A regional limb-fitting service needs a powered arm for adults who have lost a hand below the elbow. It is a left myoelectric arm: a hand with moving fingers, worn on the forearm and controlled by the user's muscle signals. Clinics lend it during assessment, and users then wear it all day to dress, cook, carry shopping and work at a desk.

Muscle sites differ between users, so the clinician must be able to move the pick-ups without making new parts. A user with one sound hand must be able to turn and lock the wrist, take out the battery for charging and change the look of the hand. Grips must hold when the power is off. The clinic makes the liner and its fastening to the arm.

The service buys by open tender, against fixed tests and with five years of repairs. Price matters: this is a middle-priced product, not a premium one. The maker is a small medical-device firm with printing, machining, sheet work, moulding, casting, spring winding, sewing and circuit assembly, and outside suppliers for plating, heat treatment and standard parts.

| Item | Target or limit |
|---|---|
| Volume | 150 a year, this size and side |
| Carried load | 8 kg hung from the hooked fingers |
| Fingers, open to closed | 1 s at most |
| Whole arm with battery | 700 g at most |
| Hand, wrist joint to middle fingertip | 180 mm at most |
| Palm width without thumb | 85 mm at most |
| Wrist | turns at least 160°, locks every 10° or finer, holds 2 N m |
| Use on one charge | 8 h |
| Life | 500 grips a day for 5 years |
| Surroundings | −5 to 50 °C, splashes, no immersion |
| Liner to fit | 48 mm outside, 120 mm long |
| Standards | ISO 22523; skin contact to ISO 10993 |

**Design reasoning**

**What 8 kg does to a hand**

Eight kilograms is 80 N, or 20 N a finger if four share it. With the arm hanging, the load pulls along the forearm. With the forearm level it acts crosswise at the knuckles, 85 mm ahead of the wrist joint, and bends everything behind. At the wrist bearing, 93 mm back, that is 80 × 0.093 = 7.4 N m. These two cases size the structure. Grip life is 500 × 365 × 5 = 0.9 million strokes, which sizes the springs and wears the drives.

**Where the motors and battery go**

The liner fills the forearm almost up to the wrist, so motors there would lengthen the arm. They go in the palm, side by side, 12 mm across at a pitch of 12.5 mm.

Five motors would fit a palm at the 85 mm limit. The fifth brings another screw, nut, gear train and motor bridge, for fingers that mostly close together. I use four: index, middle, thumb, and ring with little. The last pair hang on the two ends of one cord, so either closes on when the other is stopped.

The battery would crowd the palm and add weight at the end of the arm. It sits in its own box on a harness, as do the two muscle sensors on elastic straps, which the clinician can slide about.

The box must open with one bare hand. Catches in windows at its sides would lie 1.35 mm below the surface in slots 3.4 mm long, where a fingertip hardly reaches, and the windows would let water in. So the lid hooks behind a ridge outside one edge, and opposite, one catch 14 mm broad holds behind a second ridge. The catch ends in a lip 5 mm off the box, which lets a thumb tip under, and about 5 N bends it the 0.6 mm that frees it. This makes the box 56 mm wide at the lid instead of 47 mm.

**Holding a grip without current**

A free-running gear train would need motor current for as long as a bag is carried. Each motor instead turns an M3 screw through 15:38 gears. The thread's lead angle is atan(0.5 / (π × 2.7)) = 3.4°, below the friction angle of greased brass on steel, about 6°, so it locks itself.

The motor's 4 mN m becomes 10.1 mN m at the screw. Without losses that would pull 2π × 10.1 / 0.5 = 127 N; at about 21% efficiency it pulls 27 N, and 50 N briefly. Without load the speed is 11,000 × 15/38 × 0.5 / 60 = 36 mm/s.

A finger needs 23 mm of cord for 90° at both joints, a combined lever of 14.6 mm. That gives 0.39 N m for the two joints together. The thumb's 7.9 mm over 80° gives 0.15 N m.

The nut pushes a separate follower that carries the cord. Two guide rods take the tilting pull, and small springs on the rods cushion both ends. Three aluminium plates hold each lane in line. They are laser cut, with the holes milled afterwards because the gear centres depend on them.

**Finger joints that can be knocked**

Pins and bushes would guide a finger more stiffly, but a sideways knock would go straight into thin printed lugs. I use a moulded TPU strip, 1.2 mm thick, at each finger joint and the thumb's base. It bends over 3.2 mm between bevelled edges. Finger strips are moulded at their relaxed bend of 15° or 18°, which lowers the strain when closed. Ribs key them into their seats, and pieces screwed down on both sides of the joint clamp them. On the wrist's side of each finger joint the rib sits 7.5 mm from the joint. At 5 mm only 1.1 mm of plastic would be left between its groove and the bevel, and 80 N on one finger would load this neck to about 68 MPa, where PETG yields at some 50 MPa. At 7.5 mm the neck is 2.9 mm thick.

One cord on the palm side closes both joints of a finger. An extension spring over each joint opens it, at 1.5 N rising to about 3 N. The thumb's tip is set by hand, with three detents 22° apart on a steel pivot.

**A wrist set with one hand**

A friction clamp at 22 mm radius would need 2 / 0.022 = 91 N of drag, hence some 450 N of clamping at a friction of 0.2. That takes a screw or lever to tighten at every change. I use a sprung pawl with five teeth in a ring of 52, which locks every 6.9°. Pressing its tab 2 mm frees it.

The hand turns on one 25 × 37 × 7 mm ball bearing. A lug limits the turn to 180°, so the cable behind the central connector can be a loose spiral and needs no slip rings.

**Joining palm and wrist**

The palm prints best palm down, with the cords' pull along its layers. The collar prints best with its bore upright. One piece would have one of them wrong, so they are two, joined by a dovetail and four M2 bolts into inserts.

With the forearm level the joint sees 80 × 0.076 = 6.1 N m. Over the 20 mm between bolt rows that is about 300 N, or 150 N a bolt before prying. The upper pair hold the dovetail's open end.

**Making 150 a year**

Hard tools for some thirty rigid shapes would not pay at this volume. They are printed in PETG, each turned so that its main load runs along the layers where the shape allows. The two wrist bearing seats are machined after printing.

The forearm frame has four long tongues that would snap between filament layers, so it is printed in tough resin. Its end is 48.8 mm inside, for the 48 mm liner. The slots between the tongues widen to about 30 mm and leave the liner reachable.

The finger strips are needed 600 a year in each of two bends, which pays for moulds. Grip pads are moulded in nitrile rubber and bonded on. The coloured hand cover is also PETG, thin enough at 1.5 mm to flex, and snaps on with four clips.

Motors, bearings, fasteners, battery pack, connectors, foam tape, webbing and buckles are bought.

**Cables, assembly and repair**

Motor leads run round the board's edges to plugs. The board's lead passes the wrist through an eight-pin connector, then the spiral, to a keyed side socket for the harness.

The drive block is built outside the hand and drops in from the back, after the fingers and thumb. Its finger cords are then drawn through and clamped under two bolts in each fingertip; the thumb's cord, clamped earlier, is knotted behind its follower. Knuckle springs, finger covers, board, back shell and cover follow. Three radial screws release the whole hand from the wrist.

**Check against the brief**

- Carried load, 8 kg: not yet met. With the handle 20 mm from the knuckle and a cord lever of about 9 mm, each finger pulls on its cord with 20 × 20 / 9 = 44 N. The ring and little fingers' screw then holds 89 N, through a 6 mm bearing and the knurled press fit of its gear. That bearing's static rating is only about 100 N, and a quarter of it, 25 N, is as much thrust as it should see. Each screw needs a thrust bearing. If one finger takes all 80 N, the palm's lip ahead of that strip's groove sees 6 × 80 × 1.9 / (7.8 × 2.9²) + 57 / (7.8 × 2.9) = 16 MPa, a third of PETG's yield. On the fingertip's side of each joint the neck is still 1.1 mm thick. Two ribs share the pull there, which makes 68 / 2 = 34 MPa if they share it evenly, and more if the rib nearer the joint takes more; to be tested, and that rib moved outward if its neck nears yield. With the forearm level, two places are not good enough. So that no bag drops, the dovetail bolts must get a stronger hold in the palm than these inserts give. Nuts or a tapped plate behind the wall could give it, but the upper bolts end 0.7 mm short of the drive block's screw heads, so the places of bolts and block have to be worked out again. The single wrist bearing takes the 7.4 N m as tilt, which loads its worst balls like a thrust of 7.4 / (0.46 × 0.0155) = 1040 N. With the 80 N across it, that counts as 0.5 × 1040 + 0.6 × 80 = 570 N against a static rating of about 2.6 kN, so it won't dent. But so light a bearing should see no more than a quarter of that rating, 650 N, as thrust. A second bearing, or a rim that shares the tilt, has to be worked out.
- Closing time: 23 / 36 = 0.64 s unloaded, or 0.75 s at the 120° a second that I rate the fingers for, so met by calculation against 1 s; to be timed under load.
- Mass: estimated at 600 g; to be weighed.
- Hand length: met, 85.5 + 39 + 38.5 = 163 mm of 180 mm. Palm width: met, 76 mm of 85 mm.
- Wrist: met on turn (180° for 160°) and step (6.9° for 10°). Holding 2 N m is to be tested: the tooth flanks lean about 16°, so the 4 N spring relies on friction in the teeth and the slide. Steeper flanks have to be worked out.
- One charge: 7.5 × 2.6 = 19.5 Wh at an assumed mean of 2 W is 9.8 h; to be tested over a real day.
- Life: to be tested. Finger spring hooks see 16 × 3 × 2.55 / (π × 0.35³) = 910 MPa before the curvature's share, and about 1010 MPa with it. That is half the wire's strength, too much for so many strokes, so the hooks need a smaller loop. A nut travels 0.91 million × 46 mm = 42 km, so I expect to replace nuts. The front plate that shuts them in is glued to the rods and must be made removable.
- Temperature: to be tested; PETG creeps more when warm.
- Battery out, cover changed and wrist set with one hand: to be tested with users; about 5 N on a lip 14 mm broad frees the lid. The box still needs a clip or strap to be worn by.
- Splashes: to be tested; the hand has no seals. The circuit boards are therefore varnished, all but their plugs, the switch and the pads under the sensors' nuts. The battery box has a gasket of soft closed-cell foam on its rim, 2 mm thick and pressed to 1.4 mm. Its 127 × 2 mm at about 0.04 MPa push with 10 N, under which the lid bows less than 0.1 mm between hook and catch, so the gasket stays pressed all round.
- Liner: met on size, with 0.4 mm all round and 137 mm of length for its 120 mm. Its fastening is the clinic's and must be tested with the arm.
- Standards: to be tested.
- Volume: not shown; 37 PETG prints an arm make 5550 a year, whose machine hours have to be worked out. Price: not costed; to be done before the tender.

Three weak spots remain. Pinch is light: 0.15 N m at 67 mm is about 2 N at the thumb's tip, and 4 N briefly. The thumb needs a lower gear, for which its stroke of 7.9 / 36 = 0.22 s leaves time. The thumb's return spring only just balances the thumb's weight in the worst pose and must be stronger. The hoods over the middle finger joints cover 22° of bend, so a closed finger shows its spring and lets dirt in; they must reach further round.

The model that follows doesn't have the stronger hold for the dovetail bolts, the further support for the wrist or the screws' thrust bearings yet. It can't be released until all three and the other changes named above are settled.

design.py (build123d, millimetres) builds the pieces and their assembly, and ends with product, the parts list, where each made piece names the folder of its shop programs. Its other words: bodies: what moves as one, the first standing still; joins: how the copies of a body hold; joints: a tree, each at 0 in the pose drawn; after: joints that move first; holds_by: the pair that keeps a setting, or hand, or load; stops: copies that meet at the end of a range; couples: gears, screws, belts and cables; followers: pushed along until they touch; springs: their two ends; cables: drawn only; order: each copy with the way it comes from, and how far; show: about six seconds of the product at work; stands: false if it is held, hung or bolted down; mounted: what a wall, door or bench holds; flexes: a piece that bends as the hinge; yearly: how many are made in a year; spec: the ratings, loads, sizes and flows of such a product; drives: what moves each axis; tools: tool points with their payload. Part 1 of 4:

FILE: design.py
"""Myoelectric below-elbow arm: left four-motor hand, locking wrist, open forearm frame, two muscle sensors and a battery.

The arm's own frame has x along the forearm from the hand's base, z toward the back of the hand, and the thumb on -y.
"""
import math
from bisect import bisect
from collections import namedtuple
from functools import cache
from itertools import accumulate

from build123d import *


ADD, CUT, KEEP = Mode.ADD, Mode.SUBTRACT, Mode.INTERSECT
AXIS_HEIGHT = 29.5
PLAY = 0.2  # between printed pieces
FAR_OUT = 60  # how far a cutter reaches past its work

# Screws that form their own thread in plastic: diameter, length
SHORT_SCREW, LONG_SCREW, RING_SCREW = (2, 8), (2, 10), (2.5, 8)
HEAD_RATIO, PILOT_RATIO = 1.9, 0.8
PAN_D, PAN_HEAD_D, PAN_HEAD_H, PAN_LENGTH = 2.2, 4.2, 1.8, 6.5
PAN_PILOT, PAN_CLEAR = 1.8, 2.5

# Palm: the cover's outside as rows of x, y0, y1, z0, z1, fullness above and below, height of the widest line
PALM = [
    (7, -28.5, 30, -28, 28.5, (2, 2), 0),
    (14, -32.5, 35.5, -28.5, 26, (2.3, 2.5), -2),
    (23, -34.5, 38, -29, 24, (2.6, 2.8), -4),
    (38, -35, 38.5, -27.5, 24, (3, 3), -4),
    (55, -36, 38.5, -22.5, 24.5, (3.3, 3.2), -2),
    (69, -35.5, 38.5, -18.5, 24, (3.5, 3.4), 0),
    (82, -35.5, 39.5, -14, 22.5, (3.8, 3.4), 3),
    (97, -35, 39.5, -10, 20, (4, 3.4), 5),
]
COVER_WALL, PAD_THICK, CHASSIS_WALL, SHELL_WALL = 1.5, 1.8, 2, 1.6
SKIN = COVER_WALL + PLAY  # depth of the black hand under the cover's outside
PALM_X, REAR_WALL_X, KNUCKLE_X, SPLIT_Z = 9, 13, 70, 8  # the split under the cover
COVER_HEM = [(13, -16), (67, -6.5)]
COVER_FRONT = [(74, -3), (80, 2.5), (85, 9.5), (89, 14.5), (97, 17.5)]
COVER_LIP = [(86, 42), (93.5, -6), (88.5, -40)]
PAD_EDGE = [(PALM_X, -15.5), (67, -6)]
SCALLOP_D, SCALLOP_DROP = 20, 2
CLIP_XS, CLIP_D, CLIP_LENGTH, CLIP_BITE = (38, 55), 2, 6, 0.5
SHELL_SCREWS = [(29, -28.4), (29, 30), (59, -29.5), (59, 30.5)]
SHELL_SEAT_Z = 10.3
POST_XS = [(18, 33), (55, KNUCKLE_X)]
BUTTON_X, BUTTON_D, BUTTON_TOP, BUTTON_SEAT_Z, BUTTON_FLANGE_D, BUTTON_TRAVEL = 49.5, 19.5, 26.5, 20, 22, 0.3
FOAM_D, FOAM_THICK = 3, 1.4  # 2 thick when free: takes up the tolerances between cap and switch

# Fingers. Kind: lengths of the two links, height of the back at the knuckle and the mid joint, depth, tendons, bend at both joints
Kind = namedtuple("Kind", "near far high low deep tendons flex")
LONG = Kind(39, 38.5, 14, 9.8, 12.6, (-2.5, 2.5), 18)
RING = Kind(37, 36, 13.5, 9.6, 12.4, (0,), 15)
LITTLE = Kind(30, 35.5, 12, 9.2, 11.2, (0,), 15)
Finger = namedtuple("Finger", "name kind knuckle fan lane")
INDEX = Finger("index", LONG, (85, -23.5, 4.5), -4.5, 0)
MIDDLE = Finger("middle", LONG, (85.5, -6, 5), 0, 1)
RING_FINGER = Finger("ring", RING, (85, 11.5, 4), 3, 3)
LITTLE_FINGER = Finger("little", LITTLE, (83, 29, 3), 9, 3)
FINGERS = (INDEX, MIDDLE, RING_FINGER, LITTLE_FINGER)
REST_PITCH, FINGER_RANGE = 6.5, 90  # the open fingers lean back a little
ROOT_HALF, MID_HALF, FAR_HALF, TIP_HALF = 8, 7.8, 7.5, 6.6  # half widths
TIP_LENGTH, BACKSTOP_LEAN, SEAM = 6.5, 18, 0.05
LIGAMENT, LIGAMENT_TAIL, LIGAMENT_END = 1.2, 10.5, 11
TAIL = LIGAMENT_TAIL + 1.6  # length of the ligaments' seats in the palm
FACE = LIGAMENT / 2
BEVEL_GAP, LAND = 0.4, 0.6  # each 45 degree bevel stands so far from its hinge, and its edge is so blunt
RIB_X, END_RIB_X, TAIL_RIB_X, RIB_WIDTH, RIB_DEPTH = 5, 10.2, 7.5, 1.2, 2  # the tail has one rib only, so it needs the longer lip
FINGER_WALL, HOOD_WALL, HOOD_ANGLE = 1, 0.9, 22
BOSS_D, NEAR_BOSS_Z, FAR_BOSS_Z, FAR_SCREW_X = 4.6, 6.5, 4.5, 14
CLAMP_FIRST, CLAMP_LAST = 4.8, 3.5  # tendon bolts: past the cover's screw, short of the tip's lip
CLAMP_D, CLAMP_Z = 4.4, 1.6  # the posts that they clamp the tendon on
TENDON_D, CHANNEL_D, KNUCKLE_DEPTH, MID_DEPTH = 0.6, 1.4, 6.3, 5
PAD_BACK = 7.6
KNUCKLE_HOOKS, MID_HOOKS = [(6.5, 6.4), (10, 6.4)], [(9, 4.3), (5.5, 4.3)]  # spring bars behind and ahead of the hinge: along, above
THUMB_HOOK, PALM_HOOK = (3.8, 3.1), (6.3, 5)  # the thumb's spring slants up into the palm, so that it still has a lever on the closed thumb
BAR_D, CHEEK_GAP, CHEEK_WIDTH, CHEEK_R, CHEEK_BREAK = 1.6, 3.2, 5.8, 1.3, 0.9
CHEEK_TOE = 3.6  # the cheeks begin no further than this from their hinge
SPRING_DIP = 3  # so far behind its hinge the spring of a closed knuckle comes down onto the ligament
SOLE_Y, SOLE_THICK = CHEEK_WIDTH / 2 + PLAY, 1.4  # the covers' soles lie on the ligaments, up to the cheeks
SOLE_SHORT = 3.2  # they end so far short of the mid hinge, to pass the hood on the way in
FINGER_SPRING, THUMB_SPRING = (2.9, 0.35), (2.6, 0.3)  # outside, wire
KNUCKLE_SCREW_X, KNUCKLE_SEAT_Z, KNUCKLE_FLOOR_Z = -9.5, 5.3, 6

# Thumb: x from the base hinge outward, y toward the fingers
THUMB_AT, THUMB_YAW, THUMB_ROLL, THUMB_RANGE = (34, -17.5, -21), -80, 9, 80
THUMB = [
    (-1, -17, 17, -6.2, 6.3, 3.4, 0),
    (9, -15, 17, -6.5, 6.3, 3.2, 0),
    (17, -10.5, 17, -6.8, 6.3, 3, 0),
    (26, -4.5, 17, -7, 6.5, 3, 0),
    (39, 5, 18, -7, 6.8, 3, 0),
]
THUMB_HALF, MOUNT_LENGTH, MOUNT_R, MOUNT_PROUD = 17, 20, 5, 0.7
MOUNT_SCREWS, MOUNT_SEAT_Z = [(-7, -7), (-7, 7)], -4.4
THUMB_COVER_X, THUMB_LIGAMENT_BEND, THUMB_DEPTH, THUMB_EYE_X = 15.5, 8, 4.2, -14
THUMB_SCREW, THUMB_BOSS_Z, THUMB_CLAMPS = (11.5, 6), 3.4, [(11.5, -7.5), (11.5, -1.5)]
PIVOT, PIVOT_D, PIVOT_BOSS_D, PIVOT_LENGTH = (34, 12), 2.5, 9, 14
TIP_ANGLE, TIP_STEP = 30, 22
THUMB_TIP = [
    (-3, -7, 4.5, -6.5, 6.5, 2.6, 0),
    (6, -8.5, 6.5, -7.2, 7.2, 2.6, 0),
    (13, -7.5, 9.5, -7.6, 7.6, 2.5, 0),
    (21, -4.7, 12.2, -7.8, 7.8, 2.4, 0),
    (29, -2, 10, -7, 7, 2.3, 0),
    (34, -1.7, 6.3, -5.6, 5.6, 2.2, 0),
    (36.8, -1.5, 2.9, -3.6, 3.6, 2.1, 0),
    (38, -1, 0.4, -1.2, 1.2, 2, 0),
]
THUMB_PAD_BACK = [(10, 11), (15, 7.4), (24, 6), (40, 0.6)]
TIP_FRONT, TIP_BACK, FORK_FRONT = 55, -95, 103  # edges about the pivot, in degrees from the tip's axis
QUADRANT_R, QUADRANT_THICK, QUADRANT_END = 9, 4, 168
PLUNGER_D, PLUNGER_PILOT, PLUNGER_LENGTH, PLUNGER_BALL, PLUNGER_STROKE, NOTCH_DEPTH = 4, 3.5, 9, 2.5, 0.8, 0.6

# Actuator block
LANE_PITCH, THUMB_LANE = 12.5, 2
LANES = [(k - 1.5) * LANE_PITCH for k in range(4)]
PLATE, MOTOR_PLATE, GEAR_PLATE_X, GEAR_ROOM, SCREW_ROOM = 1.5, 2, 15, 4, 41.5
MOTOR_PLATE_X = GEAR_PLATE_X + PLATE + GEAR_ROOM
MOTOR_X = MOTOR_PLATE_X + MOTOR_PLATE
FRONT_PLATE_X = MOTOR_X + SCREW_ROOM
BULKHEAD_X = FRONT_PLATE_X + PLATE + 0.1
MODULE, PINION_TEETH, WHEEL_TEETH, BACKLASH, GEAR_WIDTH = 0.3, 15, 38, 0.04, 2.6
MOTOR_Z = 6
IDLER_Z = MOTOR_Z - MODULE * PINION_TEETH
SCREW_Z = IDLER_Z - MODULE * (PINION_TEETH + WHEEL_TEETH) / 2
PLATE_HALF, PLATE_BOTTOM, PLATE_TOP, PLATE_R, EAR_HALF, EAR_Z = 26, -11, 12.5, 4, 28.5, 4
MOTOR_D, MOTOR_LENGTH, ENCODER_D, ENCODER_LENGTH, MOTOR_PILOT_D, MOTOR_SCREW_Y = 12, 28, 10, 6, 5, 4.5
SHAFT_D, PRESS, SLIP, KNURL_PRESS, GEAR_SEAT_D = 2, 0.02, 0.03, 0.05, 1.8
SCREW_D, LEAD, LEAD_IN = 3, 0.5, 0.2
BEARING_D, BEARING_WIDTH, BEARING_FLANGE_D, BEARING_FLANGE = 6, 2.5, 7.2, 0.6  # MF62
BUSH_D, BUSH_FLANGE_D, BUSH_FLANGE = 3.5, 5, 0.6
BEARING_SPLIT, GEAR_HUB, THREAD_LENGTH, FRONT_JOURNAL = 3.2, 0.4, 40, 3
REAR_JOURNAL, FRONT_JOURNAL_D = BEARING_WIDTH + GEAR_HUB + GEAR_WIDTH, SHAFT_D - 0.04
IDLER_WIDTH, IDLER_BORE, IDLER_PIN = GEAR_ROOM - 0.3, SHAFT_D + SLIP, 8
GEAR_X = MOTOR_PLATE_X - BEARING_FLANGE - GEAR_HUB - GEAR_WIDTH
ROD_D, ROD_Y = 2, 4.7
BUFFER_D, BUFFER_WIRE, BUFFER_LENGTH = 2.85, 0.35, 5.5
NUT_WIDTH, NUT_HEIGHT, NUT_LENGTH, LOBE_WALL, FOLLOWER_LENGTH = 11, 6, 4, 2, 3
NUT_FORK, FOLLOWER_FORK = ROD_D + 0.05, ROD_D + 0.3  # the nut's forks, not its thread, take the tendons' tilting pull
EYE_Y, EYE_Z, EYE_D, EYE_BREAK = 2.5, 3.6, 1.5, 0.2  # tendon holes, from the screw
TRAVEL, THUMB_TRAVEL = 23, 7.9
OPEN_X = FRONT_PLATE_X - BUFFER_LENGTH - PLAY - NUT_LENGTH  # where nut and follower meet, digit open
THUMB_OPEN_X = FRONT_PLATE_X - BUFFER_LENGTH - PLAY - FOLLOWER_LENGTH - THUMB_TRAVEL
THUMB_BUFFER_X = MOTOR_X + BEARING_FLANGE
THUMB_BUFFER_LENGTH = THUMB_OPEN_X - NUT_LENGTH - PLAY - THUMB_BUFFER_X
SPACER_Y, SPACER_D = LANE_PITCH, 4
BOSS_TOP = -12

# Main board
BOARD_X, BOARD_LENGTH, BOARD_HALF, BOARD_Z, BOARD_THICK = 9.4, 60.6, 20, 13.4, 1.2
BOARD_HOLES = [(x, y) for x in (12, 67.8) for y in (-17.2, 17.2)]
BOARD_NOTCH, BOARD_POST_D = (4, 10), 5
BOARD_TOP = BOARD_Z + BOARD_THICK
MOTOR_PLUGS = [(40.5, -1), (56.5, -1), (56.5, 1), (40.5, 1)]  # x and side, lane by lane
WRIST_PLUG_X, VIBRATOR_PLUG_X, BEEPER_X = 17.6, 28.5, 63
SWITCH_SIZE, SWITCH_DEPTH, SWITCH_BODY, SWITCH_HEIGHT, SWITCH_KNOB_D = 4.2, 3.2, 1.8, 2.5, 2
VIBRATOR_D, VIBRATOR_THICK, VIBRATOR_AT = 8, 2, (29, 0, 19.5)

# Wrist
WRIST_D, WRIST_LENGTH, FRAME_WALL = 56, 15, 2.4
WRIST_R = WRIST_D / 2
SKIRT_R = WRIST_R - FRAME_WALL
COLLAR = [(PLAY, WRIST_R), (5, 27.1), (PALM_X, 27.3)]
ROTOR_R, ROTOR_X = 22, (0.3, 7)
COLLAR_SCREW_X, COLLAR_SCREW_ANGLES, COLLAR_SEAT_R = 4, (49, 180, -49), 25
KEY_WIDTH, KEY_DEPTH = 6, 3
BRACE_Y, BRACE_TOP, BRACE_DEPTH, BRACE_PLAY = 6.5, 7, 2.5, 0.5  # the collar's wall is thicker behind the dovetail's flanks and the bolts
BOLT_SEAT_X = ROTOR_X[1] + PLAY - BRACE_DEPTH
DOVETAIL, DOVETAIL_BOTTOM = (9.5, 11.5), -12  # half widths at root and face
LOW_BOLTS, HIGH_BOLTS = [(-9, -17), (9, -17)], [(-15, 3), (15, 3)]  # the high ones hold the open end of the printed dovetail
DOVETAIL_BOLTS = LOW_BOLTS + HIGH_BOLTS
RACE_BORE, RACE_D, RACE_WIDTH, RACE_SPLIT, RACE_X = 25, 37, 7, 28.8, -4.5  # 6805
RACE_BACK = RACE_X - RACE_WIDTH
RACE_PRESS = 0.04  # on turned seats; shoulders, the socket ring and the retainer hold the rings endwise
HUB_R, SKIRT_X = 21, -8
LOCK_TEETH, LOCK_TIP_R, LOCK_ROOT_R, LOCK_THICK, LOCK_TRAVEL, PAWL_TEETH = 52, 21, 22.6, 3, 2, 5
SLIDER_WIDTH, SLIDER_THICK, SLIDER_FOOT, TAB_WIDTH, TAB_FOOT, TAB_TOP = 12, 5.2, 17, 18, 25, 36
LOCK_SPRING_D, LOCK_WIRE, LOCK_SPRING_Z = 3.6, 0.45, (5.5, 19.5)
RETAINER_THICK, RETAINER_SCREW_R, LUG_R, LUG_ANGLE, WRIST_RANGE = 3.6, 9.8, 17.3, 24, 180
RING_BACK, RING_FLOOR = -24, 1.6
RING_ROWS, RING_ANGLES = (-11.5, -19), [22.5 + 45 * k for k in range(8)]
PIN_PITCH, CONNECTOR, SOCKET_LENGTH = 2, (8.4, 4.4), 4.5  # 2 x 4 pins at 2 mm
PORT_X, PORT, PORT_DEPTH, PLUG_SHELL = -16.5, (9, 3.2), 8, (8.2, 2.4)  # eight poles, keyed

# Forearm frame: four tongues, their edges as x and arc length from the slot's middle
FRAME_END, TONGUE_R, TONGUE_LEAN = -161, 6, 0.4
TONGUE_WALL = 3.2
SLOT_EDGE = [(-46, 1.6), (-74, 3.6), (-110, 8.6), (-143, 14), (FRAME_END + TONGUE_R, 16)]
PANEL_XS, PANEL_BAR, PANEL_BORDER = (-36, -56, -76, -95, -113, -130, -146), 1.2, [(-46, 7.5), (-146, 5)]
BAND_XS, BAND_HALF = (-17.5, -27.5), 6.5
MESH_PITCH, MESH_RIB = 3.8, 1

PLUG_HEAD, PLUG_GAP, PLUG_TAIL_X, PLUG_TAIL_Y, HARNESS_D, LEAD_D = (11, 11.5, 7), 2.8, -41, 38, 4, 2.4
SENSOR, SENSOR_R, SENSOR_WALL, HOLDER_THICK = (42, 16, 8.6), 4, 1.4, 2
CONTACT_D, CONTACT_PITCH, CONTACT_PROUD, CONTACT_BREAK = 10.5, 12.5, 1.4, 0.4
STUD_D, STUD_PITCH, STUD_LENGTH, STUD_THREAD = 2, 0.4, 5.2, 3
SENSOR_BOARD, SENSOR_BOARD_R, SENSOR_BOARD_Z = (38, 12.4, 1), 2.5, 5.4
LUG_REACH, LUG_WIDTH, LUG_SLOT, LUG_SLOT_Y = 17, 16, (11.4, 2.4), 12.5
BOOT_LENGTH = 30
SENSOR_AT, SENSOR_HEADING, SENSOR_TILT = [(-115, 101, 0), (-151, 113, 13.9)], (-125, -29), 12
BOX, BOX_WALL, BOX_R, BOX_AT, BOX_HEADING = (80, 47, 24), 2, 5, (-209, 40), 93.5
GASKET_THICK = 1.4  # 2 thick when free
LID_SKIRT, BOX_CABLE_Y, GROMMET_D = 3 + GASKET_THICK, 12, 6
LID_WALL, BARB, KEEPER, LATCH_WIDTH = 1.5, 0.8, 1.5, 14  # the keepers are the ridges on the box
CATCH, HOOK = (1, 14, 0), (-1, 6, 0.3)  # side of the box, reach back from the lid, undercut
PACK, PACK_X = (68, 37, 19), 8.8  # two 18650 cells side by side
TERMINAL, TERMINAL_Z = (5.6, 7.6, 4), 16  # off the middle, so that a pack put in upside down touches no pin
JUNCTION_AT, JUNCTION_HEADING, JUNCTION_D, JUNCTION_LENGTH = (-140, 33), 11, 10, 42
LABEL, LABEL_ENDS = (34, 19), [(-68, 34, 12), (-101, 30, 19)]
TIE_AT = (-166, 23, 7)
STRAP_WIDTH, STRAP_THICK, BUCKLE = 10, 1.2, (22, 13, 4)
BUCKLES = [(-157, 141, 0, 115), (-160, 62, 0, -80)]  # x, y, z, heading
# Straps: x, y, z, roll
UPPER_STRAP = [(-103.5, 93, 2.6, 0), (-98, 89, 2.6, 0), (-90, 83, 3.4, 25), (-81, 82, 8, 80), (-79, 92, 15, 130), (-86, 106, 20, 160), (-103, 125, 21, 165), (-126, 138, 17, 150), (-146, 146, 9, 170), (-158, 148, 4.6, 180)]
UPPER_TAIL = [(-159, 149, 5.2, 0), (-150, 150, 9.5, 0), (-136, 149, 18, 20), (-116, 152, 21, 35), (-96, 170, 12, 50), (-66, 184, 5.3, 60), (-36, 176, 5.2, 60), (-17, 150, 5, 65), (-20, 116, 5, 70)]
UPPER_STUB = [(-127, 109.3, 2.6, 0), (-131, 112, 2.6, 0), (-139, 119, 1.6, 0), (-147, 127, 3.6, 0), (-154, 135, 4.6, 0)]
LOWER_STRAP = [(-144.5, 124.5, 15.5, 0), (-141, 131, 15, 0), (-131, 137, 9, -50), (-119, 135, 6, -80), (-115, 125, 6, -50), (-122, 114, 5.4, 0), (-132, 99, 4, 0), (-146, 72, 2.6, 0), (-151, 58, 4.7, 0), (-157, 52, 4.7, 0)]
LOWER_TAIL = [(-158, 53, 5.3, 0), (-150, 47, 7, 0), (-137, 49, 9, 30), (-119, 70, 8, 30), (-97, 103, 9, 25), (-88, 134, 6, 55), (-101, 154, 5, 60), (-132, 166, 5, 60), (-166, 173, 5, 65)]
LOWER_STUB = [(-157.5, 101.5, 15.5, 0), (-160, 96, 15, 0), (-162, 84, 10, 0), (-162, 75, 5.6, 0), (-161, 69, 4.6, 0)]


# ---------------------------------------------------------------- Sculpted bodies
def section(x, y0, y1, z0, z1, n, mid):
    """The outline across X at x: y0 to y1 wide at height mid, z0 to z1 high. n, above and below: 2 an ellipse, 4 nearly square."""
    y, half, edges = (y0 + y1) / 2, (y1 - y0) / 2, []
    for high, power in zip((z1 - mid, z0 - mid), n):
        turns = [k * math.pi / 400 for k in range(401)]
        rise = [abs(math.sin(t)) ** (2 / power) if 0 < k < 400 else 0 for k, t in enumerate(turns)]
        fine = [Vector(x, y + half * math.copysign(abs(math.cos(t)) ** (2 / power), math.cos(t)), mid + high * r) for t, r in zip(turns, rise)]
        run = [0, *accumulate((b - a).length for a, b in zip(fine, fine[1:]))]
        spots = [(bisect(run, s := run[-1] * k / 12) - 1, s) for k in range(1, 12)]
        points = [fine[0], *(fine[i] + (fine[i + 1] - fine[i]) * ((s - run[i]) / (run[i + 1] - run[i])) for i, s in spots), fine[-1]]
        ways = [Vector(0, 0, way * high).normalized() * (run[-1] / 12) for way in (1, -1)]
        edges.append(Edge.make_spline(points, ways, parameters=list(range(13)), scale=False))
    return Wire(edges)


def even(rows, count):
    """Rows at even steps, on curves that pass through the given ones and never overshoot them."""
    flat = [(*r[:5], *(r[5] if isinstance(r[5], tuple) else (r[5], r[5])), r[6]) for r in rows]
    steps = [math.hypot(b[0] - a[0], max(abs(v - u) for u, v in zip(a[1:5], b[1:5]))) for a, b in zip(flat, flat[1:])]
    rates = [[(v - u) / h for u, v in zip(a, b)] for a, b, h in zip(flat, flat[1:], steps)]
    slopes = [rates[0], *([2 * p * q / (p + q) if p * q > 0 else 0 for p, q in zip(a, b)] for a, b in zip(rates, rates[1:])), rates[-1]]
    out = []
    for i in range(count):
        s, k = i * sum(steps) / (count - 1), 0
        while k < len(steps) - 1 and s > steps[k]:
            s, k = s - steps[k], k + 1
        t, h = s / steps[k], steps[k]
        r = [(1 + 2 * t) * (1 - t) ** 2 * a + t * (1 - t) ** 2 * h * p + t * t * (3 - 2 * t) * b + t * t * (t - 1) * h * q for a, b, p, q in zip(flat[k], flat[k + 1], slopes[k], slopes[k + 1])]
        out.append((*r[:5], (r[5], r[6]), r[7]))
    return out


def body(rows, wall=0, dome=0, count=12):
    """A smooth solid along X through the rows, wall further in than they say; dome rounds its far end over that depth."""
    if dome:
        x, y0, y1, z0, z1, n, mid = rows[-1]
        y = (y0 + y1) / 2
        rows = rows[:-1] + [(x - dome * (1 - math.sqrt(1 - f * f)), y + (y0 - y) * f, y + (y1 - y) * f, mid + (z0 - mid) * f, mid + (z1 - mid) * f, n, mid) for f in (1, 0.97, 0.9, 0.8, 0.65, 0.5, 0.3, 0.15)]
    rows = even(rows, 22 if dome else count)
    pairs = [(rows[max(k - 1, 0)], rows[min(k + 1, len(rows) - 1)]) for k in range(len(rows))]
    inset = [(r[0], *(r[i] + wall * math.hypot(1, (b[i] - a[i]) / (b[0] - a[0])) * (1 if i % 2 else -1) for i in range(1, 5)), *r[5:]) for r, (a, b) in zip(rows, pairs)]
    return Solid.make_loft([section(*r) for r in inset])


def read(table, x, column=1):
    """The table's value at x, on the straight line between its two nearest rows."""
    rows = sorted(table)
    k = min(max(bisect([r[0] for r in rows], x), 1), len(rows) - 1)
    a, b = rows[k - 1], rows[k]
    return a[column] + (b[column] - a[column]) * (x - a[0]) / (b[0] - a[0])


# ---------------------------------------------------------------- Features
def block(x0, x1, y0, y1, z0, z1, mode=ADD):
    with Locations(((x0 + x1) / 2, (y0 + y1) / 2, (z0 + z1) / 2)):
        Box(abs(x1 - x0), abs(y1 - y0), abs(z1 - z0), mode=mode)


def rod(a, b, d, mode=ADD):
    a, b = Vector(a), Vector(b)
    with Locations(Plane((a + b) / 2, z_dir=b - a)):
        Cylinder(d / 2, (b - a).length, mode=mode)


def post(x, y, z0, z1, d, mode=ADD):
    rod((x, y, z0), (x, y, z1), d, mode)


def polar(r, angle):
    return r * math.cos(math.radians(angle)), r * math.sin(math.radians(angle))


def side_cut(points, half=FAR_OUT):
    """A profile in X and Z, drawn out to both sides."""
    with BuildPart() as prism:
        with BuildSketch(Plane.XZ):
            Polygon(*points, align=None)
        extrude(amount=half, both=True)
    return prism.part


def plan_cut(points, z0, z1):
    """A profile in X and Y, drawn from z0 up to z1."""
    with BuildPart() as prism:
        with BuildSketch(Plane.XY.offset(z0)):
            Polygon(*points, align=None)
        extrude(amount=z1 - z0)
    return prism.part


def turned(points, axis=Axis.Z):
    """A profile revolved: points are (r, z) about Z, or (x, r) about X."""
    with BuildPart() as solid:
        with BuildSketch(Plane.XZ):
            Polygon(*points, align=None)
        revolve(axis=axis)
    return solid.part


def sector(r, a0, a1, z0, z1):
    """A slice of a disc about Z."""
    with BuildPart() as slice_:
        with BuildSketch(Plane.XY.offset(z0)):
            with BuildLine():
                ThreePointArc(polar(r, a0), polar(r, (a0 + a1) / 2), polar(r, a1))
                Polyline(polar(r, a1), (0, 0), polar(r, a0))
            make_face()
        extrude(amount=z1 - z0)
    return slice_.part


@cache
def screw_seat(d, depth, above=2):
    """The hole for a countersunk screw whose head's top lies at z = 0."""
    head, shank = HEAD_RATIO * d / 2 + 0.1, d / 2 + 0.15
    return turned([(0, above), (head, above), (head, -0.1), (shank, shank - head - 0.1), (shank, -depth), (0, -depth)])


def across(x, y=0, z=0):
    """A place whose z runs along the arm, and whose y points to the back of the hand."""
    return Location(Plane((x, y, z), x_dir=(0, 1, 0), z_dir=(1, 0, 0)))


def around(x, angle, r):
    """A place on the wrist whose z points outward; angle counts from the back of the hand toward the little finger."""
    return Rot(-angle, 0, 0) * Pos(x, 0, r)


def knuckle(finger):
    return Pos(*finger.knuckle) * Rot(0, 0, finger.fan) * Rot(0, -REST_PITCH, 0)


def mid_joint(kind):
    return Pos(kind.near, 0, 0) * Rot(0, kind.flex, 0)


def near_link(finger):
    return knuckle(finger) * Rot(0, finger.kind.flex, 0)


def far_link(finger):
    return near_link(finger) * mid_joint(finger.kind)


THUMB_BASE = Pos(*THUMB_AT) * Rot(0, 0, THUMB_YAW) * Rot(THUMB_ROLL, 0, 0)
TIP_ON_THUMB = Pos(*PIVOT, 0) * Rot(0, 0, TIP_ANGLE)


# ---------------------------------------------------------------- Fingers
def near_back(kind, x):
    return read([(4.5, kind.high), (kind.near, kind.low)], x)


def hood_height(kind):
    return kind.low - FINGER_WALL - PLAY


def far_rows(kind):
    top, deep, n = hood_height(kind) + 0.2, kind.deep - 1.5, (2.4, 2.5)
    return [
        (-1, -FAR_HALF, FAR_HALF, -8, top, n, 0),
        (11, -FAR_HALF, FAR_HALF, -deep, top - 0.7, n, 0),
        (18, -7.3, 7.3, 0.9 - deep, top - 1.5, n, 0),
        (kind.far - 12, -7.1, 7.1, 0.3 - deep, 5.9, n, -0.2),
        (kind.far, -TIP_HALF, TIP_HALF, 1.4 - deep, 4.3, n, -1.5),
    ]


def near_screw(kind):
    return Pos(kind.near / 2, 0, near_back(kind, kind.near / 2) - 0.4)


def far_screw(kind):
    return Pos(FAR_SCREW_X, 0, read(far_rows(kind), FAR_SCREW_X, 4) - 0.4)


def clamp_xs(kind):
    return FAR_SCREW_X + CLAMP_FIRST, kind.far - TIP_LENGTH - CLAMP_LAST


def far_channel(kind, y):
    """A tendon's way through the far phalanx: level, then up beside the clamp bolts."""
    return [(MID_DEPTH + BEVEL_GAP, y, -MID_DEPTH), (LIGAMENT_END + 1, math.copysign(2.8, y), -MID_DEPTH), (sum(clamp_xs(kind)) / 2, math.copysign(3.5, y), FACE)]


def near_channel(kind, y):
    return [(KNUCKLE_DEPTH + BEVEL_GAP, y, -KNUCKLE_DEPTH), (kind.near - MID_DEPTH - BEVEL_GAP, y, -MID_DEPTH)]


def channel(points, d=CHANNEL_D):
    """A tendon's bore through these points, open at both ends."""
    with BuildPart() as bore:
        for a, b in zip(map(Vector, points), map(Vector, points[1:])):
            way = (b - a).normalized()
            rod(a - way * (2.5 if a == Vector(points[0]) else 0.4), b + way * (2.5 if b == Vector(points[-1]) else 0.4), d)
    return bore.part


@cache
def near_skin(kind):
    rows = [(-1, 7), (11, kind.deep - 1.3), (kind.near / 2, kind.deep), (kind.near - 11, kind.deep - 1.3), (kind.near + 1, 7)]
    half = lambda x: read([(0, ROOT_HALF), (kind.near, MID_HALF)], x)
    return body([(x, -half(x), half(x), -deep, near_back(kind, x), (2.4, 2.6), 0) for x, deep in rows])


@cache
def far_skin(kind):
    return body(far_rows(kind), dome=TIP_LENGTH - 1)


@cache
def near_pad_zone(kind):
    """All that lies on the pad's side of its arched back."""
    middle, half = kind.near / 2, kind.near / 2 - 10.5
    with BuildPart() as zone:
        with BuildSketch(Plane.XZ):
            with BuildLine():
                foot = -kind.deep
                ThreePointArc((middle - half, foot + 0.6), (middle, -PAD_BACK), (middle + half, foot + 0.6))
                Polyline((middle + half, foot + 0.6), (middle + half + 0.5, foot - 1), (FAR_OUT, foot - 1), (FAR_OUT, -30), (-20, -30), (-20, foot - 1), (middle - half - 0.5, foot - 1), (middle - half, foot + 0.6))
            make_face()
        extrude(amount=20, both=True)
    return zone.part


@cache
def far_pad_zone(kind):
    back = [(10, -kind.deep), (14, 4.6 - kind.deep), (19, 4.2 - kind.deep), (kind.far - 10, -5.4), (kind.far + 2, -3.2)]
    with BuildPart() as zone:
        with BuildSketch(Plane.XZ):
            with BuildLine():
                Spline(*back)
                Polyline(back[-1], (FAR_OUT, back[-1][1]), (FAR_OUT, -30), (-20, -30), (-20, back[0][1]), back[0])
            make_face()
        extrude(amount=20, both=True)
    return zone.part


def perch_foot(hook):
    """From where to where its cheeks stand, from the hinge."""
    return min(hook[0] - 1.9, CHEEK_TOE), hook[0] + 2.3


@cache
def perch(hook, way):
    """Two cheeks and the bar that a return spring is hooked on, beside a hinge at the origin."""
    (x, z), (toe, heel) = hook, perch_foot(hook)
    with BuildPart() as cheeks:
        with BuildSketch(Plane.XZ):
            Polygon((way * toe, -FACE - 0.3), (way * heel, -FACE - 0.3), (way * (x + CHEEK_R), z), (way * (x - CHEEK_R), z), align=None)
            with Locations((way * x, z)):
                Circle(CHEEK_R)
        extrude(amount=CHEEK_WIDTH / 2, both=True)
        with BuildSketch(Plane.YZ) as gable:
            with Locations((0, z + CHEEK_R + 0.1)):
                Rectangle(CHEEK_WIDTH + 0.2, 20, align=(Align.CENTER, Align.MAX))
            chamfer(gable.vertices().group_by(Axis.Y)[-1], CHEEK_BREAK + 0.2)
        extrude(amount=20, both=True, mode=KEEP)
        block(-20, 20, -CHEEK_GAP / 2, CHEEK_GAP / 2, -5, 10, CUT)
        rod((way * x, -2, z), (way * x, 2, z), BAR_D)
    return cheeks.part


def perch_window(hook, way):
    (toe, heel), half = perch_foot(hook), CHEEK_WIDTH / 2 + PLAY
    block(way * (toe - PLAY), way * (heel + PLAY), -half, half, -4, 2, CUT)


@cache
def rib(x, half, play=0, inner=0, way=-1):
    """A ligament's rib across its width, or with play the groove for it; inner leaves the middle out."""
    width = RIB_WIDTH + 2 * play
    with BuildPart() as bead:
        with BuildSketch(Plane.XZ):
            with Locations((x, way * (FACE + RIB_DEPTH + play) / 2)):
                SlotOverall(FACE + RIB_DEPTH + play, width, rotation=90)
        extrude(amount=half, both=True)
        if inner:
            block(x - 2, x + 2, -inner, inner, -5, 5, CUT)
    return bead.part


def groove(x, inner=CHEEK_WIDTH / 2 + 0.1):
    add(rib(x, 20, 0.1, inner), mode=CUT)


def bevel_edge(hinge, way):
    """The side view of a bevel's blunt edge beside the hinge at this x, from the bevel up to the ligament."""
    x = hinge + way * (FACE + BEVEL_GAP + LAND)
    return [(x, -FACE - LAND), (x, -FACE)]


def clamp_post(x, y):
    post(x, y, -1, CLAMP_Z, CLAMP_D)
    post(x, y, CLAMP_Z - PAN_LENGTH - 0.7, CLAMP_Z, PAN_PILOT, CUT)


def near_phalanx(kind):
    deep, first, last = kind.near / 2 - BEVEL_GAP, LIGAMENT_END + 0.15, kind.near - LIGAMENT_TAIL - 0.15
    with BuildPart() as phalanx:
        add(near_skin(kind))
        add(side_cut([*bevel_edge(0, 1), (first, -FACE), (first, FACE), (last, FACE), (last, -FACE), *bevel_edge(kind.near, -1)[::-1], (kind.near / 2, -deep)]), mode=KEEP)
        add(near_pad_zone(kind), mode=CUT)
        groove(RIB_X)
        groove(END_RIB_X)
        groove(kind.near - TAIL_RIB_X)
        add(perch(KNUCKLE_HOOKS[1], 1))
        with Locations((kind.near, 0, 0)):
            add(perch(MID_HOOKS[0], -1))
        post(kind.near / 2, 0, -1, NEAR_BOSS_Z, BOSS_D)
        post(kind.near / 2, 0, -1.5, NEAR_BOSS_Z, PILOT_RATIO * LONG_SCREW[0], CUT)
        add([channel(near_channel(kind, y)) for y in kind.tendons], mode=CUT)
    return phalanx.part


def far_phalanx(kind):
    lip, step = kind.far - TIP_LENGTH + 0.15, LIGAMENT_END + 0.15
    with BuildPart() as phalanx:
        add(far_skin(kind))
        add(side_cut([*bevel_edge(0, 1), (step, -FACE), (step, FACE), (lip, FACE), (lip, 15), (FAR_OUT, 15), (FAR_OUT, -20), (20 + BEVEL_GAP, -20)]), mode=KEEP)
        add(far_pad_zone(kind), mode=CUT)
        groove(RIB_X)
        groove(END_RIB_X, 0)
        add(perch(MID_HOOKS[1], 1))
        post(FAR_SCREW_X, 0, 0, FAR_BOSS_Z, BOSS_D)
        post(FAR_SCREW_X, 0, -2, FAR_BOSS_Z, PILOT_RATIO * SHORT_SCREW[0], CUT)
        for x in clamp_xs(kind):
            clamp_post(x, 0)
        add([channel(far_channel(kind, y)) for y in kind.tendons], mode=CUT)
    return phalanx.part


def tunnel(x0, half0, high0, x1, half1, high1):
    """The room inside a finger's cover."""
    with BuildPart() as room:
        with BuildSketch(Plane.YZ.offset(x0)):
            Ellipse(half0, high0)
        with BuildSketch(Plane.YZ.offset(x1)):
            Ellipse(half1, high1)
        loft(ruled=True)
    return room.part


def near_cover(kind):
    lean, end = (20 - FACE) * math.tan(math.radians(BACKSTOP_LEAN)), kind.near + 1
    with BuildPart() as room:
        add(tunnel(-1, ROOT_HALF - FINGER_WALL - 0.3, near_back(kind, -1) - FINGER_WALL - 0.2, end, MID_HALF - FINGER_WALL, near_back(kind, end) - FINGER_WALL))
        post(kind.near / 2, 0, NEAR_BOSS_Z + PLAY, 20, BOSS_D + 0.6, CUT)
        for side in (-1, 1):  # soles that hold both ligaments in their grooves; the cheeks between them keep the cover from turning
            block(-2, kind.near - SOLE_SHORT, side * SOLE_Y, side * 20, -20, FACE + SOLE_THICK, CUT)
    with BuildPart() as cover:
        add(near_skin(kind))
        add(side_cut([(SEAM, FACE), (kind.near - SEAM, FACE), (kind.near - SEAM, 20), (SEAM + lean, 20)]), mode=KEEP)
        add(room.part, mode=CUT)
        with Locations(near_screw(kind)):
            add(screw_seat(LONG_SCREW[0], 10), mode=CUT)
    return cover.part


def far_cover(kind):
    end, half, high = kind.far - TIP_LENGTH, MID_HALF - FINGER_WALL - PLAY, hood_height(kind)
    with BuildPart() as hood:  # slides under the near cover, and shuts the gap of the bent joint
        with BuildSketch(Plane.YZ):
            Ellipse(half, high)
            Ellipse(half - HOOD_WALL, high - HOOD_WALL, mode=CUT)
            with Locations((0, 2.5)):
                Rectangle(20, 20, align=(Align.CENTER, Align.MIN), mode=KEEP)
        revolve(axis=Axis((0, 0, 0), (0, -1, 0)), revolution_arc=HOOD_ANGLE + 6)
    with BuildPart() as room:
        add(tunnel(-1, half - HOOD_WALL - 0.15, high - HOOD_WALL - 0.05, end + 1, 4.6, 3.7))
        post(FAR_SCREW_X, 0, FAR_BOSS_Z + PLAY, 20, BOSS_D + 0.6, CUT)
    with BuildPart() as cover:
        add(far_skin(kind))
        block(SEAM, end, -20, 20, FACE, 20, KEEP)
        add(room.part, mode=CUT)
        with Locations(Rot(0, 6, 0)):
            add(hood.part)
        with Locations(far_screw(kind)):
            add(screw_seat(SHORT_SCREW[0], 6), mode=CUT)
    return cover.part


def near_pad(kind):
    with BuildPart() as pad:
        add(near_skin(kind))
        add(near_pad_zone(kind), mode=KEEP)
    return pad.part


def far_pad(kind):
    with BuildPart() as pad:
        add(far_skin(kind))
        add(far_pad_zone(kind), mode=KEEP)
    return pad.part


def ligament_line(flex, z, more=0):
    """The bent ligament's side view at height z over its middle, from the tail to the end, in the frame of the link that it carries."""
    tail = (Rot(0, -flex, 0) * Pos(-LIGAMENT_TAIL - more, 0, z)).position
    return [(tail.X, tail.Z), (-z * math.tan(math.radians(flex / 2)), z), (LIGAMENT_END + more, z)]


def ligament(flex):
    half = FAR_HALF - 0.2
    with BuildPart() as strip:
        add(side_cut(ligament_line(flex, FACE) + ligament_line(flex, -FACE)[::-1], half))
        add([rib(x, half - 0.3) for x in (RIB_X, END_RIB_X)])
        perch_window(KNUCKLE_HOOKS[1], 1)  # both windows are open to the ends; they also take the far phalanx's cheeks and the knuckle's screw
        with Locations(Rot(0, -flex, 0)):
            add(rib(-TAIL_RIB_X, half - 0.3))
            perch_window(MID_HOOKS[0], -1)
    return strip.part


def make_long_finger_ligament():
    return ligament(LONG.flex)


def make_short_finger_ligament():
    return ligament(RING.flex)


def make_long_finger_near_phalanx():
    return near_phalanx(LONG)


def make_long_finger_far_phalanx():
    return far_phalanx(LONG)


def make_long_finger_near_cover():
    return near_cover(LONG)


def make_long_finger_far_cover():
    return far_cover(LONG)


def make_long_finger_near_pad():
    return near_pad(LONG)


def make_long_finger_far_pad():
    return far_pad(LONG)


def make_ring_finger_near_phalanx():
    return near_phalanx(RING)


def make_ring_finger_far_phalanx():
    return far_phalanx(RING)


def make_ring_finger_near_cover():
    return near_cover(RING)


def make_ring_finger_far_cover():
    return far_cover(RING)


def make_ring_finger_near_pad():
    return near_pad(RING)


def make_ring_finger_far_pad():
    return far_pad(RING)


def make_little_finger_near_phalanx():
    return near_phalanx(LITTLE)


def make_little_finger_far_phalanx():
    return far_phalanx(LITTLE)


def make_little_finger_near_cover():
    return near_cover(LITTLE)


def make_little_finger_far_cover():
    return far_cover(LITTLE)


def make_little_finger_near_pad():
    return near_pad(LITTLE)


def make_little_finger_far_pad():
    return far_pad(LITTLE)


def spring_tube(outer, wire, length):
    with BuildPart() as spring:
        with BuildSketch():
            Circle(outer / 2)
            Circle(outer / 2 - wire, mode=CUT)
        extrude(amount=length)
    return spring.part


def bars(hooks, flex):
    """The two bars of a joint that is bent by flex, in the frame of the link before the joint."""
    (x0, z0), (x1, z1) = hooks
    return Vector(-x0, 0, z0), (Rot(0, flex, 0) * Pos(x1, 0, z1)).position


def hook_span(hooks, flex):
    """The spring's length between those bars."""
    first, second = bars(hooks, flex)
    return (second - first).length - BAR_D


def hook_place(hooks, flex):
    """Where that spring begins; its y points away from the ligament."""
    first, second = bars(hooks, flex)
    return Location(Plane(first, x_dir=(0, 1, 0), z_dir=second - first)) * Pos(0, 0, BAR_D / 2)


# Long and short fingers take the same two springs; they are listed twice because they are drawn at two bends
def make_long_knuckle_spring():
    return spring_tube(*FINGER_SPRING, hook_span(KNUCKLE_HOOKS, LONG.flex))


def make_long_mid_spring():
    return spring_tube(*FINGER_SPRING, hook_span(MID_HOOKS, LONG.flex))


def make_short_knuckle_spring():
    return spring_tube(*FINGER_SPRING, hook_span(KNUCKLE_HOOKS, RING.flex))


def make_short_mid_spring():
    return spring_tube(*FINGER_SPRING, hook_span(MID_HOOKS, RING.flex))


PALM_BAR, THUMB_BAR = Vector(-PALM_HOOK[0], 0, PALM_HOOK[1]), Vector(THUMB_HOOK[0], 0, THUMB_HOOK[1])
THUMB_SPRING_SPAN = (THUMB_BAR - PALM_BAR).length - BAR_D
THUMB_SPRING_AT = Location(Plane(PALM_BAR, z_dir=THUMB_BAR - PALM_BAR)) * Pos(0, 0, BAR_D / 2)


def make_thumb_spring():
    return spring_tube(*THUMB_SPRING, THUMB_SPRING_SPAN)


# ---------------------------------------------------------------- Thumb
@cache
def thumb_skin(wall=0):
    return body(THUMB, wall)


@cache
def tip_skin():
    return body(THUMB_TIP, count=20)


@cache
def thumb_pad_zone():
    first, last = THUMB_PAD_BACK[0], THUMB_PAD_BACK[-1]
    with BuildPart() as zone:
        with BuildSketch():
            with BuildLine():
                Spline(*THUMB_PAD_BACK)
                Polyline(last, (FAR_OUT, last[1]), (FAR_OUT, 30), (-20, 30), (-20, first[1]), first)
            make_face()
        extrude(amount=20, both=True)
    return zone.part


def thumb_channel():
    between = (THUMB_CLAMPS[0][1] + THUMB_CLAMPS[1][1]) / 2
    return [(THUMB_DEPTH + BEVEL_GAP, 0, -THUMB_DEPTH), (7, between, -THUMB_DEPTH), (THUMB_CLAMPS[0][0], between, -FACE)]


PLUNGER_AT = Pos(PIVOT[0] - QUADRANT_R - (PLUNGER_STROKE - NOTCH_DEPTH), PIVOT[1], 0) * Rot(0, 90, 0)
THUMB_SCREW_AT = Pos(*THUMB_SCREW, THUMB[1][4] - 0.5)
MOUNT_SCREWS_AT = [Pos(x, y, MOUNT_SEAT_Z) * Rot(180, 0, 0) for x, y in MOUNT_SCREWS]

def make_thumb_body():
    slot, nose = QUADRANT_THICK / 2 + PLAY, PLUNGER_AT.position.X
    with BuildPart() as thumb:
        add(thumb_skin())
        add(side_cut([*bevel_edge(0, 1), (THUMB_COVER_X, -FACE), (THUMB_COVER_X, 15), (FAR_OUT, 15), (FAR_OUT, -20), (20 + BEVEL_GAP, -20)]), mode=KEEP)
        block(0, FAR_OUT, 1.4 - THUMB_HALF, FAR_OUT, -20, 20, KEEP)
        with Locations(TIP_ON_THUMB):
            add(sector(30, TIP_BACK - 0.3, FORK_FRONT, -15, 15), mode=CUT)  # its back edge is the tip's stop
            post(0, 0, -PIVOT_LENGTH / 2, PIVOT_LENGTH / 2, PIVOT_BOSS_D)
            add(sector(QUADRANT_R + PLAY, FORK_FRONT - 20, QUADRANT_END + 2 * TIP_STEP + 0.3, -slot, slot), mode=CUT)
            post(0, 0, -slot, slot, PIVOT_BOSS_D + 2 * PLAY, CUT)
            post(0, 0, -10, 10, PIVOT_D - KNURL_PRESS, CUT)
        rod((0, PIVOT[1], 0), (nose - PLUNGER_LENGTH, PIVOT[1], 0), PLUNGER_D + PLAY, CUT)
        rod((0, PIVOT[1], 0), (nose + 1, PIVOT[1], 0), PLUNGER_PILOT, CUT)  # the plunger forms its own thread
        groove(RIB_X)
        add(perch(THUMB_HOOK, 1))
        post(*THUMB_SCREW, -1, THUMB_BOSS_Z, BOSS_D)
        post(*THUMB_SCREW, -3, THUMB_BOSS_Z, PILOT_RATIO * SHORT_SCREW[0], CUT)
        for x, y in THUMB_CLAMPS:
            clamp_post(x, y)
        add(channel(thumb_channel()), mode=CUT)
    return thumb.part


def make_thumb_cover():
    ((x, y0), (_, y1)), reach = THUMB_CLAMPS, CLAMP_D / 2 + TENDON_D + PLAY
    with BuildPart() as room:  # for the spring, the tendon bolts and the boss; the screw draws the rest of the cover onto the ligament
        block(-FAR_OUT, x - reach, -SOLE_Y, SOLE_Y, 0, 20)
        block(x - reach, FAR_OUT, y0 - reach, y1 + reach, 0, 20)
        add(thumb_skin(FINGER_WALL), mode=KEEP)
        post(*THUMB_SCREW, 0, THUMB_BOSS_Z + PLAY, BOSS_D + 0.6)
    with BuildPart() as cover:
        add(thumb_skin())
        block(SEAM, THUMB_COVER_X - PLAY, -20, 20, FACE, 15, KEEP)
        add(room.part, mode=CUT)
        with Locations(THUMB_SCREW_AT):
            add(screw_seat(SHORT_SCREW[0], 6), mode=CUT)
    return cover.part


def make_thumb_tip():
    half = QUADRANT_THICK / 2
    with BuildPart() as tip:
        add(tip_skin())
        add(thumb_pad_zone(), mode=CUT)
        add(sector(30, TIP_FRONT, 360 + TIP_BACK, -15, 15), mode=CUT)
        post(0, 0, -15, 15, PIVOT_BOSS_D + 2 * PLAY, CUT)
        post(0, 0, -half, half, PIVOT_BOSS_D - 0.2)
        add(sector(QUADRANT_R, TIP_FRONT - 25, QUADRANT_END, -half, half))
        add(sector(PIVOT_BOSS_D / 2 + 1, TIP_BACK + 5, TIP_FRONT - 5, -half, half))
        for k in range(3):  # open, middle, closed
            post(*polar(QUADRANT_R - NOTCH_DEPTH + PLUNGER_BALL / 2, 180 - TIP_ANGLE - k * TIP_STEP), -half, half, PLUNGER_BALL, CUT)
        post(0, 0, -half, half, PIVOT_D + PLAY, CUT)
    return tip.part


def make_thumb_pad():
    with BuildPart() as pad:
        add(tip_skin())
        add(thumb_pad_zone(), mode=KEEP)
    return pad.part


def make_thumb_ligament():
    half, end = THUMB_HALF - 1.5, THUMB_COVER_X - PLAY
    with BuildPart() as strip:
        add(plan_cut([(-LIGAMENT_TAIL, -half), (0, -half), (THUMB_LIGAMENT_BEND, 1.2 - half), (end, 4.5 - half), (end, half), (-LIGAMENT_TAIL, half)], -FACE, FACE))
        add(rib(RIB_X, half - 1.5))
        perch_window(THUMB_HOOK, 1)
        post(*THUMB_SCREW, -2, 2, BOSS_D + PLAY, CUT)
        with BuildSketch():
            SlotCenterPoint((Vector(THUMB_CLAMPS[0]) + Vector(THUMB_CLAMPS[1])) / 2, THUMB_CLAMPS[1], CLAMP_D + 2 * PLAY)
        extrude(amount=2, both=True, mode=CUT)
        for x, y in MOUNT_SCREWS:
            post(x, y, -2, 2, LONG_SCREW[0] + 2 * PLAY, CUT)
    return strip.part


def mount_plan(play, z0, z1):
    with BuildPart() as slab:
        with BuildSketch(Plane.XY.offset(z0)) as plan:
            Rectangle(MOUNT_LENGTH + play, 2 * (THUMB_HALF + play), align=(Align.MAX, Align.CENTER))
            fillet(plan.vertices().group_by(Axis.X)[0], MOUNT_R + play)
        extrude(amount=z1 - z0)
    return slab.part


def make_thumb_mount():
    step = -LIGAMENT_TAIL - PLAY
    with BuildPart() as mount:
        add(mount_plan(0, -15, FACE))
        add(side_cut([(step, 2), (step, -FACE), *bevel_edge(0, -1)[::-1], (-20 - BEVEL_GAP, -20), (5, -20), (5, 2)]), mode=CUT)
        with Locations(THUMB_BASE.inverse()):
            add(palm(SKIN - MOUNT_PROUD), mode=KEEP)
        with Locations(*MOUNT_SCREWS_AT):
            add(screw_seat(LONG_SCREW[0], 6, 6), mode=CUT)
        post(THUMB_EYE_X, 0, -10, 1, 2, CUT)
        block(THUMB_EYE_X, 0, -CHANNEL_D / 2, CHANNEL_D / 2, -10, TENDON_D - THUMB_DEPTH, CUT)
    return mount.part


def make_detent_body():
    """Ball plunger M4 x 9."""
    r = PLUNGER_BALL / 2
    with BuildPart() as sleeve:
        post(0, 0, -PLUNGER_LENGTH, 0, PLUNGER_D)
        chamfer(sleeve.edges().filter_by(GeomType.CIRCLE), 0.3)
        post(0, 0, -0.15, 0, 2 * r - 0.03, CUT)
        post(0, 0, -0.6 * PLUNGER_LENGTH, -0.15, 2 * r + 0.1, CUT)
        block(-3, 3, -0.3, 0.3, -PLUNGER_LENGTH, 0.7 - PLUNGER_LENGTH, CUT)
    return sleeve.part


def make_detent_ball():
    with BuildPart() as ball:
        with Locations((0, 0, PLUNGER_STROKE - PLUNGER_BALL / 2)):
            Sphere(PLUNGER_BALL / 2)
    return ball.part


# ---------------------------------------------------------------- Palm
@cache
def palm(wall):
    return body(PALM, wall)


@cache
def knuckle_bevel(depth=0):
    """All that lies ahead of the slope under the four knuckles, which is set back by depth."""
    down = Vector(-math.cos(math.radians(45 + REST_PITCH)), 0, -math.sin(math.radians(45 + REST_PITCH)))
    line = []
    for finger in FINGERS:
        for y in (-25 if finger is INDEX else -ROOT_HALF + 0.5, 25 if finger is LITTLE_FINGER else ROOT_HALF - 0.5):
            p = (knuckle(finger) * Pos(-BEVEL_GAP - depth * math.sqrt(2), y, 0)).position
            line.append(p + down * ((30 - p.Z) / down.Z))
    with BuildPart() as wedge:
        with BuildSketch(Plane.XY.offset(30)):
            Polygon(*((p.X, p.Y) for p in line), (200, line[-1].Y), (200, line[0].Y), align=None)
        extrude(amount=90, dir=down)
    return wedge.part


@cache
def thumb_recess():
    half = THUMB_HALF + 0.3
    with BuildPart() as recess:
        with Locations(THUMB_BASE):
            add(mount_plan(PLAY, -20, FACE))
            add(plan_cut([(-SEAM, -half), (7, -half), (17, THUMB[2][1] - 1), (30, THUMB[3][1] + 1), (30, half), (-SEAM, half)], -20, THUMB[0][4] + 0.3))
    return recess.part


@cache
def pad_field(half=FAR_OUT):
    """Where the palm pad may lie: under its upper edge, ahead of the collar."""
    (x0, z0), (x1, z1) = PAD_EDGE
    return side_cut([(x0, z0), (x1, z1), (100, z1), (100, -50), (x0, -50)], half)


@cache
def pad_room():
    """The pad, and the air outside it."""
    with BuildPart() as under:
        add(palm(SKIN + PAD_THICK))
        add(knuckle_bevel(PAD_THICK), mode=CUT)
    with BuildPart() as room:
        add(pad_field())
        for finger in FINGERS:  # scallops clear of the tendons
            _, y, z = finger.knuckle
            rod((KNUCKLE_X - 1, y, z - SCALLOP_DROP - 1), (101, y, z - SCALLOP_DROP - 1), SCALLOP_D, CUT)
        add(under.part, mode=CUT)
    return room.part


@cache
def palm_blank():
    with BuildPart() as blank:
        add(palm(SKIN))
        add(knuckle_bevel(), mode=CUT)
    return blank.part


def make_palm_pad():
    with BuildPart() as pad:
        add(palm_blank())
        add(pad_room(), mode=KEEP)
        add(thumb_recess(), mode=CUT)
    return pad.part


def clip_places():
    """x, the y of the cover's inside, z and side for each of its four clips."""
    return [(x, read(PALM, x, column) - side * COVER_WALL, read(PALM, x, 6), side) for x in CLIP_XS for column, side in ((1, -1), (2, 1))]


def tendon_runs():
    """For each run: its finger, its y in the finger, and its y in the actuator block."""
    shared = {RING_FINGER: -EYE_Y, LITTLE_FINGER: EYE_Y}
    return [(f, y, LANES[f.lane] + shared.get(f, y)) for f in FINGERS for y in f.kind.tendons]


def palm_channel(finger, y, lane_y):
    return [(BULKHEAD_X + 0.3, lane_y, SCREW_Z + EYE_Z), tuple((knuckle(finger) * Pos(-KNUCKLE_DEPTH - BEVEL_GAP, y, -KNUCKLE_DEPTH)).position)]


THUMB_WAY = [(35, LANES[THUMB_LANE] - EYE_Y, BOSS_TOP - 0.4), tuple((THUMB_BASE * Pos(THUMB_EYE_X, 0, FACE)).position)]


def dovetail(play, z0, z1):
    root, face = (half + play for half in DOVETAIL)
    return plan_cut([(PALM_X - 0.5, -root + 0.25), (REAR_WALL_X + 0.5, -face - 0.25), (REAR_WALL_X + 0.5, face + 0.25), (PALM_X - 0.5, root - 0.25)], z0, z1)


def finger_span(finger, half):
    """From y to y across a finger's root; the outer fingers take in the palm's side."""
    return -12 if finger is INDEX else -half, 12 if finger is LITTLE_FINGER else half
